Hand-over after visiting the shade-sail installers on the coast.

They need a turnbuckle: an adjustable link between a fixed anchor and the wire at a sail's corner, which pulls the wire tight. They and their dealers would take 20,000 a year, all of one size.

What they ask for:
- Working load of 14 kN in straight pull, and no break below five times that.
- At least 270 mm of take-up, but no more than 620 mm overall when fully closed, as many sail corners sit close to the wall.
- One person tightens it to the working load with no more than 300 N at the end of a 300 mm spanner. The wire must not be twisted.
- It keeps its setting under a steady pull. Where a sail flutters, they will tie it with lock wire.
- An inspector must see, without taking anything apart, that enough thread is engaged.
- No more than 2.0 kg, as riggers carry several up a ladder.
- Ten years outdoors in sea air.

What it meets: the anchor is a fixed steel lug, 20 mm thick, with a 16 mm hole whose centre is up to 40 mm from the lug's edge. They want to join it directly, with no extra shackle. The wire comes with a 1/2 in shackle: 16 mm pin, 20 mm between its ears. Riggers carry 1 1/16 in and 7/8 in spanners, and a 10 mm screwdriver that they will certainly use as a lever.

Cost: 14 euros ex works, or they stay with imports.

On our side, we are a rigging forge with a small machine shop. The shop cannot cut hardened steel, and our thread rollers take only wire and rod.

**Design reasoning**

The pull is 14 kN in use and 70 kN before anything may break. The rest follows from how people treat a turnbuckle: they tighten it with whatever is in the hand, and they wind it out until somebody notices that the thread is running short.

**Two threads and an open body**

One thread and a swivel would tighten the wire without twisting it. But at about 2.3 mm a turn, 270 mm takes 117 turns, and the swivel needs a bearing that carries the full pull. A right-hand thread at one end and a left-hand thread at the other need no bearing and halve the turns. The anchor keeps one end from turning, the rigger holds the other with a bar, and the body draws both in.

A pipe body would hide the ends of the threads and hold water. Two heads welded to two bars would mean four welds apiece, or 80,000 a year. I choose one forging: two tapped heads joined by two rails, with a long window between them.

The take-up is the window's length. A 9 in window gives 229 mm, too little. An 18 in one makes the closed turnbuckle about 703 mm long, too much. A 12 in one is short enough, but brings the mass to about 2.02 kg. I take 11 in, or 279.4 mm. Each shank is 172.3 mm long, so the tips meet at mid-window while the necks are still over 1.5 mm clear of the heads. After 60.5 turns the tips are level with the inner ends of the heads, and 28.7 mm of full thread is still engaged, 1.8 diameters. The inspector's rule is simple: if a tip has gone from the window, wind it back.

**The thread sets the size**

A 1/2-13 thread has 91.5 mm² of stress area. At 70 kN that is 765 MPa, too near the 800 MPa or so that tempered C45 bears. A 5/8-11 thread has 0.785 × (15.875 − 0.974 × 2.309)² = 146 mm², so 480 MPa. I take it, and work the loads at 15.6 kN (3,500 lb), which leaves something over the customer's 14 kN.

The lead angle is 2.9 degrees. Friction on zinc is about 9 degrees oiled and 16 dry, so a steady pull cannot unwind the body. Both threads together need 15.6 kN × 14.4 mm × tan(2.9° + 16°) = 77 N·m when dry, or 257 N on a 300 mm spanner. The heads are hexagons 26.2 mm across flats, which take the 1 1/16 in spanner with their zinc on.

**Rails that meet a screwdriver**

Each rail is 9.25 mm thick at the parting and 16 mm deep. With draft and rounding the pair has 250 mm², so the pull alone gives 62 MPa, and 280 MPa at 70 kN. The screwdriver is what decides their steel. Reaching the working load on oiled threads takes about 47 N·m, and I estimate that a 10 mm blade then pries each rail with 1.9 kN at mid-window. As a beam held at both ends, the rail sees 1.9 kN × 279 mm / 8 = 66 N·m. With the pull added I estimate 460 MPa in the outermost fibre, and on dry threads (460 − 62) × 77 / 47 + 62 = 714 MPa. Normalised C45 may begin to yield at 340 MPa, and its rails would stay bowed. The body is therefore hardened 42CrMo4, which yields at about 900 MPa in this thickness.

**The two ends**

The lug is fixed and wants no extra shackle, so that end is a fork with a removable bolt. The gap is 22.5 mm for the 20 mm lug. The crotch is 51.5 mm from the bolt's axis, and its full radius meets the corners of a square-edged lug at about 45 mm, or just over 40 mm if the lug lies against one leg, so the 40 mm lug clears. Under pull, the bolt's play in its holes adds 1.5 mm.

The bolt works mainly in bending. With the lug centred, each half of the pull acts 12 mm from its reaction in the ear. On a 14 mm shank, 7.8 kN × 12 mm gives 347 MPa in use. At 70 kN, with the section fully plastic (d³/6 = 457 mm³), it is 919 MPa. C45 would fail there, so the bolt is 42CrMo4 at class 10.9, good for about 1,040 MPa.

The nut must not squeeze the ears together. The bolt therefore steps down from 14 mm to a 1/2-13 thread, and the nut stops on the step with about 1.5 mm of end play left. That seat is too narrow to hold a preload, so I buy an all-metal lock nut that grips the thread by itself. The head and the nut both take the 7/8 in spanner.

The wire's end is a closed eye, 46 × 25 mm inside, of 15.5 mm bar that fits between the shackle's ears. It narrows to a point over the shank, so that its sides run into the neck.

**Steel, zinc and the order of work**

Stainless would answer the sea air, but not at 14 euros, and its threads tend to seize under load. Electroplated zinc of 10 µm would be gone in under three years at 4 µm a year. Hot-dip zinc of 55 µm lasts about 13, so every piece is carbon or alloy steel, hot-dip galvanized.

At 20,000 a year forging dies pay. Body, jaw and eye are drop forged, the body in 42CrMo4 and the other two in C45. The body parts through both rails and two corners of each hexagon, the jaw through both legs so that its gap comes forged, and the eye in the plane of its loop. Draft is 7 degrees on the body, and 5 on the jaw and the eye.

Our rollers cannot take a forging, so the shanks are turned and their threads cut. That has to come before hardening, and so does the tapping of the body, as the shop cannot cut hardened steel. All three are then quenched, and tempered at 500 °C or more, above the heat of the zinc bath, so that the bath does not soften them. The bolt starts as wire: it is cold headed, its thread is rolled, and it is tempered and galvanized.

Zinc on a shank takes four times its thickness from the thread's play, here 0.22 mm. The heads are therefore drilled and tapped 0.5 mm oversize, both in one loading so that they share an axis. A body that bends in the quench is pressed straight while hot from tempering, and every body is blasted so that its pickling stays short: stress from cold pressing and hydrogen from the acid can crack steel this hard. After the bath a slightly smaller tap clears the zinc from its threads without cutting the steel.

Assembly: clear and oil the threads, screw the jaw into the right-hand head and the eye into the left-hand head by equal turns, spin the body to see that the tips meet in the middle, push the bolt through the ears, and run the nut up to its step.

**Against the brief**

- Working load, 14 kN: met by calculation at 15.6 kN. The bolt bends with 347 MPa. The eye's crown, taken as a ring of 15.5 mm round bar, bends with 15.6 kN × 20 mm / π over 366 mm³, about 270 MPa. Both are below yield, about 940 MPa for the bolt and at least 430 MPa for tempered C45.
- No break below 70 kN: to be tested. Shanks (480 MPa) and rails (280 MPa) have room. The bolt has about a tenth in hand at 70 kN and almost nothing at 78 kN, five times my own figure. The eye's crown, fully plastic, sees 70 kN × 20 mm / π over 621 mm³, about 720 MPa, and tempered C45 may break at 700 MPa. As the crown yields, the eye's sides take over some of this bending, so the same pull test must decide; if the eye breaks below 70 kN, it needs 42CrMo4.
- Take-up, 270 mm: met, 279.4 mm.
- Closed length, 620 mm: met, about 525 mm.
- Hand force, 300 N: met by calculation, 257 N on dry zinc.
- No twist in the wire: to be tested. The opposite threads draw the eye in without turning it, but their friction puts up to half of the 77 N·m on it, so the rigger must hold it with a bar while turning the body.
- Holds under steady pull: met. Under flutter it needs the lock wire, which goes through the window.
- Visible engagement: met. Nothing stops the ends from being wound right out, though, and a wire that lets go can strike the rigger, so the tips must be watched. This hazard stays open: each shank needs a stop near its tip, such as a cross pin fitted after assembly, or the installers must be asked whether watching is enough. The two stops together may take no more than 9.4 mm from the take-up, or it falls below 270 mm.
- Lug, shackle and spanners: met. The 22.5 mm gap takes the 20 mm lug, the 14 mm bolt its 16 mm hole, and the eye's 15.5 mm bar fits the shackle.
- Screwdriver as a lever: met by calculation, on the blade's estimated force. The rails see 460 MPa on oiled threads and 714 MPa on dry ones, and yield at about 900 MPa.
- Mass, 2.0 kg: not yet shown. It is about 1.94 kg as drawn, which leaves 0.06 kg for the forging tolerances; these have to be worked out. The pieces as plain solids make 1.99 kg, the thread grooves take off 0.08 kg and the zinc adds 0.03 kg. Rails 3 mm deeper would bring it to about 2.03 kg. A sample is still to be weighed, as forgings vary.
- Ten years in sea air: to be tested. The zinc lasts about 13 years by estimate, but under 7 where heavy salt takes 8 µm a year. The installers must be asked about such sites, which would need 80 µm. The nut's threads are bare and the body's keep little zinc; only the zinc on the threads that run in them protects them, so a grease must be chosen too.
- Cost, 14 euros: not costed. Carbon steel in the jaw and the eye, forged shapes with little machining and a bought nut serve it, but the harder body adds to it. Forging, machining, hardening and zinc have to be priced before release.

design.py (build123d, millimetres) builds the pieces and their assembly, and ends with product, the parts list, where each made piece names the folder of its shop programs. Its other words: bodies: what moves as one, the first standing still; joints: a tree, each at 0 in the pose drawn; after: joints that move first; stops: copies that meet at the end of a range; order: each copy with the way it comes from, and how far; show: about six seconds of the product at work; stands: false if it is held, hung or bolted down; mounted: what a wall, door or bench holds; comes_out: pulls right out; slack: loose by nature, but captive; carries: the load of its use; yearly: how many are made in a year; spec: the ratings, loads, sizes and flows of such a product.

FILE: design.py
"""Jaw-and-eye turnbuckle, 5/8 x 11 in: drop forged and hot-dip galvanized."""
from math import radians, sqrt, tan

from build123d import *

inch = 25.4
draft, body_draft = 5, 7  # all three forgings part on XZ

# Shanks and heads: 5/8-11 UNC, the jaw's right-hand and the eye's left-hand
thread_d, pitch = 5 / 8 * inch, inch / 11
overtap = 0.5  # the heads are tapped oversize, like galvanized nuts (ASTM A563), for the zinc on the shanks
shank_len, run_out, tip_chamfer, shoulder_d = 172.3, 2, 1.5, 28
collar_d, collar_len, collar_taper = 18, 6, 11  # the shank as forged
tip_stock, tip_cone, tip_r = 3, 15, 2  # the forged tip, which is faced off
centre_d = 4  # 60 degree centre in each tip

# Body
window_len, window_w, window_r, window_edge_r = 11 * inch, 20, 5, 1.5
head_af, head_len, head_setback = 26.2, 1.25 * inch, 0.2  # takes a 1 1/16 in spanner, as forged and galvanized
head_corner_r, head_dome_r, head_edge_r, head_blend = 3, 40, 2, 4
body_len, body_w = window_len + 2 * head_len, 38.5
rail_len, rail_nose, rail_angle, rail_bend_r, rail_crown = 278.6, 15, 30, 12, 4.5
rail_depth = 16  # bears a screwdriver through the window, in hardened 42CrMo4
mouth_d = 19  # countersink

# Jaw
jaw_gap, crotch_z, jaw_edge_r = 22.5, 21, 3
jaw_neck_w, jaw_neck_len, jaw_neck_r = 19, 7, 10
knee_w, knee_z, knee_r = 45, 25, 15
jaw_w, tip_w, ear_z, ear_crown_r = 47.5, 42, 72.5, 70
leg_depth, ear_d, ear_blend = 18.5, 34, 10
ear_hole_d, ear_mouth_d = 15, 17

# Eye
eye_w, eye_z, eye_flank_r, eye_point_r = 25, 63, 60, 4
bar_d, bar_edge_r = 15.5, 7.2
eye_neck_w, eye_neck_r = 17.5, 12

# Jaw bolt and heavy hexagon nut (ASME B18.2.2): 1/2-13 UNC, 7/8 in spanner.
# The bolt's shoulder only stops the nut, outside the fork, so that it does not draw the ears together.
# The nut holds without preload: its middle turns are pinched, and grip the bolt's thread
bolt_thread_d, bolt_pitch = inch / 2, inch / 13
bolt_blank_d = bolt_thread_d - 0.65 * bolt_pitch
bolt_d, bolt_len, plain_len, bolt_root_r = 14, 2.5 * inch, 48.5, 0.4
relief_d, relief_len = 10.6, 2  # rolled by a rib on the thread dies, so that the nut runs up to the shoulder
relief_z = -plain_len - (bolt_d - bolt_blank_d) / 2
bolt_tip_d, bolt_chamfer = 10, 1.2
hex_af, hex_face_d, hex_chamfer, bolt_head_h = 7 / 8 * inch, 21.5, 30, 8
nut_h, nut_mouth_d = 12.3, 13.7
grip = plain_len + (bolt_d - nut_mouth_d) / 2

# Travel, in turns of the body from closed, where the tips meet: 60.5 take up 11 in, and after 74.5 the ends are free
drawn_turns, open_turns, free_turns = 11, 60.5, 74.5
shoulder_out = shank_len + drawn_turns * pitch
body_z = eye_z + eye_w / 2 + bar_d + shoulder_out
bolt_z = body_z + shoulder_out + ear_z


def shank_forging():
    """A shank as forged, along -Z from its collar."""
    r, end = collar_d / 2, -shank_len - tip_stock
    with BuildPart() as shank:
        with BuildSketch(Plane.XZ) as profile:
            Polygon((0, end), (r, end + r * tan(radians(tip_cone))), (r, collar_len), (r - 2, collar_len + collar_taper),
                    (0, collar_len + collar_taper), align=None)
            fillet(profile.vertices().sort_by(Axis.Y)[1], tip_r)
        revolve(axis=Axis.Z)
    return shank.part


def shank_cuts():
    """What is machined off a shank: tip, centre, chamfer, thread diameter and 45 degree shoulder."""
    r, outside, end = thread_d / 2, shoulder_d / 2, -shank_len - 2 * tip_stock
    with BuildPart() as cuts:
        with BuildSketch(Plane.XZ):
            Polygon((0, end), (outside, end), (outside, outside - r), (r, 0), (r, tip_chamfer - shank_len), (r - tip_chamfer, -shank_len),
                    (centre_d / 2, -shank_len), (0, centre_d / 2 / tan(radians(30)) - shank_len), align=None)
        revolve(axis=Axis.Z)
    return cuts.part


def head_forging():
    """The front half of the body's upper head: a hexagon with a domed end."""
    with BuildPart() as head:
        with BuildSketch() as hexagon:
            RegularPolygon(head_af / 2, 6, major_radius=False)
            fillet(hexagon.vertices(), head_corner_r)
        extrude(amount=body_len)
        with BuildSketch(Plane.XZ):
            with Locations((0, body_len / 2 - head_dome_r)):
                Circle(head_dome_r)
            with Locations((0, window_len / 2 + head_setback)):
                Rectangle(body_w, 2 * head_len, align=(Align.CENTER, Align.MIN), mode=Mode.INTERSECT)
        extrude(amount=head_af / 2 + 1, taper=body_draft, mode=Mode.INTERSECT)
        ends = head.faces().sort_by(Axis.Z)
        fillet((ends[0].edges() + ends[-1].edges()).filter_by(lambda e: e.center().Y < -0.1), head_edge_r)
    return head.part


def body_forging():
    nose_x, nose_z = body_w / 2 - rail_nose * tan(radians(rail_angle)), rail_len / 2 + rail_nose
    head = head_forging()
    with BuildPart() as body:
        # Rails, crowned outside
        with BuildSketch(Plane.XZ) as rails:
            Polygon((0, -nose_z), (nose_x, -nose_z), (body_w / 2, -rail_len / 2), (body_w / 2, rail_len / 2), (nose_x, nose_z), (0, nose_z), align=None)
            mirror(about=Plane.YZ)
            fillet(rails.vertices().filter_by_position(Axis.Y, -window_len / 2, window_len / 2), rail_bend_r)
        extrude(amount=rail_depth / 2, taper=body_draft)
        fillet(body.edges().group_by(Axis.Y)[0].sort_by(Axis.Z)[1:-1], rail_crown)
        # Window
        with BuildSketch(Plane.XZ):
            RectangleRounded(window_w, window_len, window_r)
        extrude(amount=rail_depth, taper=-body_draft, mode=Mode.SUBTRACT)
        fillet(body.faces().sort_by(Axis.Y)[0].inner_wires()[0].edges(), window_edge_r)
        # Heads, blended into the rails
        add([head, head.rotate(Axis.Y, 180)])
        fillet(body.edges(Select.NEW).filter_by(lambda e: e.center().Y < -0.01), head_blend)
        mirror(about=Plane.XZ)
    return body.part


def make_body():
    with BuildPart() as body:
        add(body_forging())
        with Locations(Location((0, 0, body_len / 2)), Location((0, 0, -body_len / 2), (180, 0, 0))):
            CounterSinkHole(thread_d / 2, mouth_d / 2, depth=head_len + window_r, counter_sink_angle=90)
    return body.part


def jaw_forging():
    top = ear_z + ear_d / 2 + 1
    with BuildPart() as jaw:
        # Fork, drafted from the parting
        with BuildSketch(Plane.XZ) as fork:
            Polygon((0, 0), (jaw_neck_w / 2, 0), (jaw_neck_w / 2, jaw_neck_len), (knee_w / 2, knee_z), (jaw_w / 2, ear_z),
                    (tip_w / 2, top), (0, top), align=None)
            mirror(about=Plane.YZ)
            for z, radius in ((jaw_neck_len, jaw_neck_r), (knee_z, knee_r), (ear_z, ear_crown_r)):
                fillet(fork.vertices().filter_by_position(Axis.Y, z, z), radius)
            with Locations((0, top)):
                SlotOverall(2 * (top - crotch_z), jaw_gap, rotation=90, mode=Mode.SUBTRACT)
        extrude(amount=ear_d / 2 + 1, taper=draft)
        # Legs and round ears, seen along the bolt
        with BuildSketch(Plane.YZ) as side:
            Rectangle(leg_depth, 2 * ear_z)
            with Locations((0, ear_z)):
                Circle(ear_d / 2)
            fillet(side.vertices().filter_by_position(Axis.Y, knee_z, ear_z - 1), ear_blend)
        extrude(amount=jaw_w, both=True, mode=Mode.INTERSECT)
        fillet(jaw.edges(Select.NEW).filter_by(lambda e: e.center().Y < -0.1 and e.center().Z > 2), jaw_edge_r)
        mirror(about=Plane.XZ)
        add(shank_forging())
    return jaw.part


def make_jaw():
    with BuildPart() as jaw:
        add(jaw_forging())
        add(shank_cuts(), mode=Mode.SUBTRACT)
        with Locations(*[Location((side * jaw_w / 2, 0, ear_z), (0, side * 90, 0)) for side in (1, -1)]):
            CounterSinkHole(ear_hole_d / 2, ear_mouth_d / 2, depth=jaw_w / 2, counter_sink_angle=90)
    return jaw.part


def teardrop(width):
    """A half circle about the eye's centre, and two flanks that meet in a point."""
    reach = eye_flank_r - eye_w / 2
    flank_r = reach + width / 2
    point = (0, eye_z - sqrt(flank_r**2 - reach**2))
    with BuildSketch() as drop:
        with BuildLine():
            RadiusArc(point, (width / 2, eye_z), -flank_r)
            ThreePointArc((width / 2, eye_z), (0, eye_z + width / 2), (-width / 2, eye_z))
            RadiusArc((-width / 2, eye_z), point, -flank_r)
        make_face()
    return drop.sketch


def eye_forging():
    with BuildPart() as eye:
        with BuildSketch(Plane.XZ) as loop:
            add(teardrop(eye_w + 2 * bar_d))
            Rectangle(eye_neck_w, eye_z, align=(Align.CENTER, Align.MIN))
            fillet(loop.vertices().filter_by_position(Axis.Y, collar_len, eye_z - 1), eye_neck_r)
            add(teardrop(eye_w), mode=Mode.SUBTRACT)
            fillet(loop.face().inner_wires()[0].vertices().sort_by(Axis.Y)[0], eye_point_r)
        extrude(amount=bar_d / 2, taper=draft)
        fillet(eye.edges().group_by(Axis.Y)[0].sort_by(Axis.Z)[1:], bar_edge_r)
        mirror(about=Plane.XZ)
        add(shank_forging())
    return eye.part


def make_eye():
    with BuildPart() as eye:
        add(eye_forging())
        add(shank_cuts(), mode=Mode.SUBTRACT)
    return eye.part


def chamfered_hexagon(height, both_ends=False):
    """The bolt's head or the nut's blank, standing on z = 0."""
    r = hex_face_d / 2
    drop = r * tan(radians(hex_chamfer))
    with BuildPart() as prism:
        with BuildSketch():
            RegularPolygon(hex_af / 2, 6, major_radius=False)
        extrude(amount=height)
        with BuildSketch(Plane.XZ):
            Polygon((r, height), (2 * r, height - drop), (2 * r, height), align=None)
            if both_ends:
                Polygon((r, 0), (2 * r, 0), (2 * r, drop), align=None)
        revolve(axis=Axis.Z, mode=Mode.SUBTRACT)
    return prism.part


def make_jaw_bolt():
    r, thread_r, thread_end = bolt_d / 2, bolt_thread_d / 2, relief_z - relief_len
    with BuildPart() as bolt:
        add(chamfered_hexagon(bolt_head_h))
        with BuildSketch(Plane.XZ):
            Polygon((0, 0), (0, -bolt_len), (bolt_tip_d / 2, -bolt_len), (thread_r, bolt_chamfer - bolt_len), (thread_r, thread_end),
                    (relief_d / 2, thread_end), (relief_d / 2, relief_z), (bolt_blank_d / 2, relief_z), (r, -plain_len), (r, 0), align=None)
        revolve(axis=Axis.Z)
        fillet(bolt.edges().filter_by(GeomType.CIRCLE).filter_by_position(Axis.Z, 0, 0), bolt_root_r)
    return bolt.part


def make_nut():
    with BuildPart() as nut:
        add(chamfered_hexagon(nut_h, both_ends=True))
        with Locations(Location((0, 0, nut_h)), Location((0, 0, 0), (180, 0, 0))):
            CounterSinkHole(bolt_thread_d / 2, nut_mouth_d / 2, depth=nut_h, counter_sink_angle=90)
    return nut.part


if __name__ == "__main__":
    assembly = Compound(children=[
        Location((0, 0, body_z)) * make_body(),  # Body-1
        Location((0, 0, body_z + shoulder_out)) * make_jaw(),  # Jaw-1
        Location((0, 0, body_z - shoulder_out), (0, 180, 0)) * make_eye(),  # Eye-1
        Location((grip / 2, 0, bolt_z), (0, 90, 0)) * make_jaw_bolt(),  # Jaw bolt-1
        Location((-grip / 2, 0, bolt_z), (0, -90, 0)) * make_nut(),  # Nut-1
    ])


def thread(male, d, lead, z0, z1):
    return {"male": male, "d": d, "pitch": lead, "from": [0, 0, z0], "to": [0, 0, z1]}


closed, opened, free = (360 * (drawn_turns - turns) for turns in (0, open_turns, free_turns))
working_load = 15600  # newtons: 3,500 lb
spanner_torque = 77  # newton metres: reaches the working load on dry zinc

product = {
    "name": "Jaw-and-eye turnbuckle, 5/8 x 11 in",
    "yearly": 20000,
    # "zinc steel" is hot-dip zinc on every piece; the body's threads are cleared of it, and the nut's are bare
    "pieces": {
        "Body": {"folder": "body", "material": "alloy steel 42CrMo4", "finish": "zinc steel",
                 "threads": [thread(False, thread_d, pitch, window_len / 2, body_len / 2),
                             thread(False, thread_d, pitch, -window_len / 2, -body_len / 2)]},  # both oversize, and the lower one left-hand
        "Jaw": {"folder": "jaw", "material": "steel C45", "finish": "zinc steel",
                "threads": [thread(True, thread_d, pitch, -shank_len, -run_out)]},
        "Eye": {"folder": "eye", "material": "steel C45", "finish": "zinc steel",
                "threads": [thread(True, thread_d, pitch, -shank_len, -run_out)]},  # left-hand
        "Jaw bolt": {"folder": "jaw_bolt", "material": "alloy steel 42CrMo4", "finish": "zinc steel",
                     "threads": [thread(True, bolt_thread_d, bolt_pitch, -bolt_len, relief_z - relief_len)]},
        "Nut": {"bought": "heavy hexagon lock nut 1/2-13 UNC, all-metal prevailing torque (centre lock), hot-dip galvanized and tapped oversize",
                "material": "steel", "finish": "zinc steel", "grams": 29, "threads": [thread(False, bolt_thread_d, bolt_pitch, 0, nut_h)]},
    },
    "bodies": {"bolt": ["Jaw bolt-1", "Nut-1"], "jaw": ["Jaw-1"], "body": ["Body-1"], "eye": ["Eye-1"]},
    "joints": [
        {"name": "swing", "type": "hinge", "on": "bolt", "moves": "jaw", "at": [0, 0, bolt_z], "axis": [1, 0, 0], "slack": True},
        {"name": "take-up", "type": "screw", "on": "jaw", "moves": "body", "at": [0, 0, body_z + window_len / 2], "axis": [0, 0, 1],
         "pitch": pitch, "range": [free, closed], "after": {"eye thread": -closed}, "comes_out": True},
        {"name": "eye thread", "type": "screw", "on": "body", "moves": "eye", "at": [0, 0, body_z - window_len / 2], "axis": [0, 0, 1],
         "pitch": -pitch, "range": [-closed, -free], "after": {"take-up": closed}, "comes_out": True},
    ],
    "stops": [{"joint": "take-up", "at": closed, "between": ["Jaw-1", "Eye-1"]},
              {"joint": "eye thread", "at": -closed, "between": ["Eye-1", "Jaw-1"]}],
    # Jaw, eye and nut are screwed along these ways, not pushed
    "order": [
        {"put": ["Body-1"]},
        {"put": ["Jaw-1"], "from": [0, 0, 1], "travel": shank_len},
        {"put": ["Eye-1"], "from": [0, 0, -1], "travel": shank_len},
        {"put": ["Jaw bolt-1"], "from": [1, 0, 0], "travel": bolt_len + 5},
        {"put": ["Nut-1"], "from": [-1, 0, 0], "travel": bolt_len - grip + 5},
    ],
    "show": [
        {"move": {"take-up": opened, "eye thread": -opened}, "seconds": 3},
        {"move": {"take-up": closed, "eye thread": -closed}, "seconds": 3.5},
    ],
    "carries": [{"on": ["Eye-1"], "newtons": working_load}],
    "stands": False,
    "mounted": ["Jaw bolt-1"],  # it hangs in the anchor's hole by its plain shank, and is free to turn there
    "spec": {
        "grams": 1940,
        "loads": [{"on": "Eye-1", "newtons": working_load, "way": [0, 0, -1], "at": [0, 0, bar_d]},
                  {"joint": "take-up", "newton_metres": spanner_torque}],
    },
}
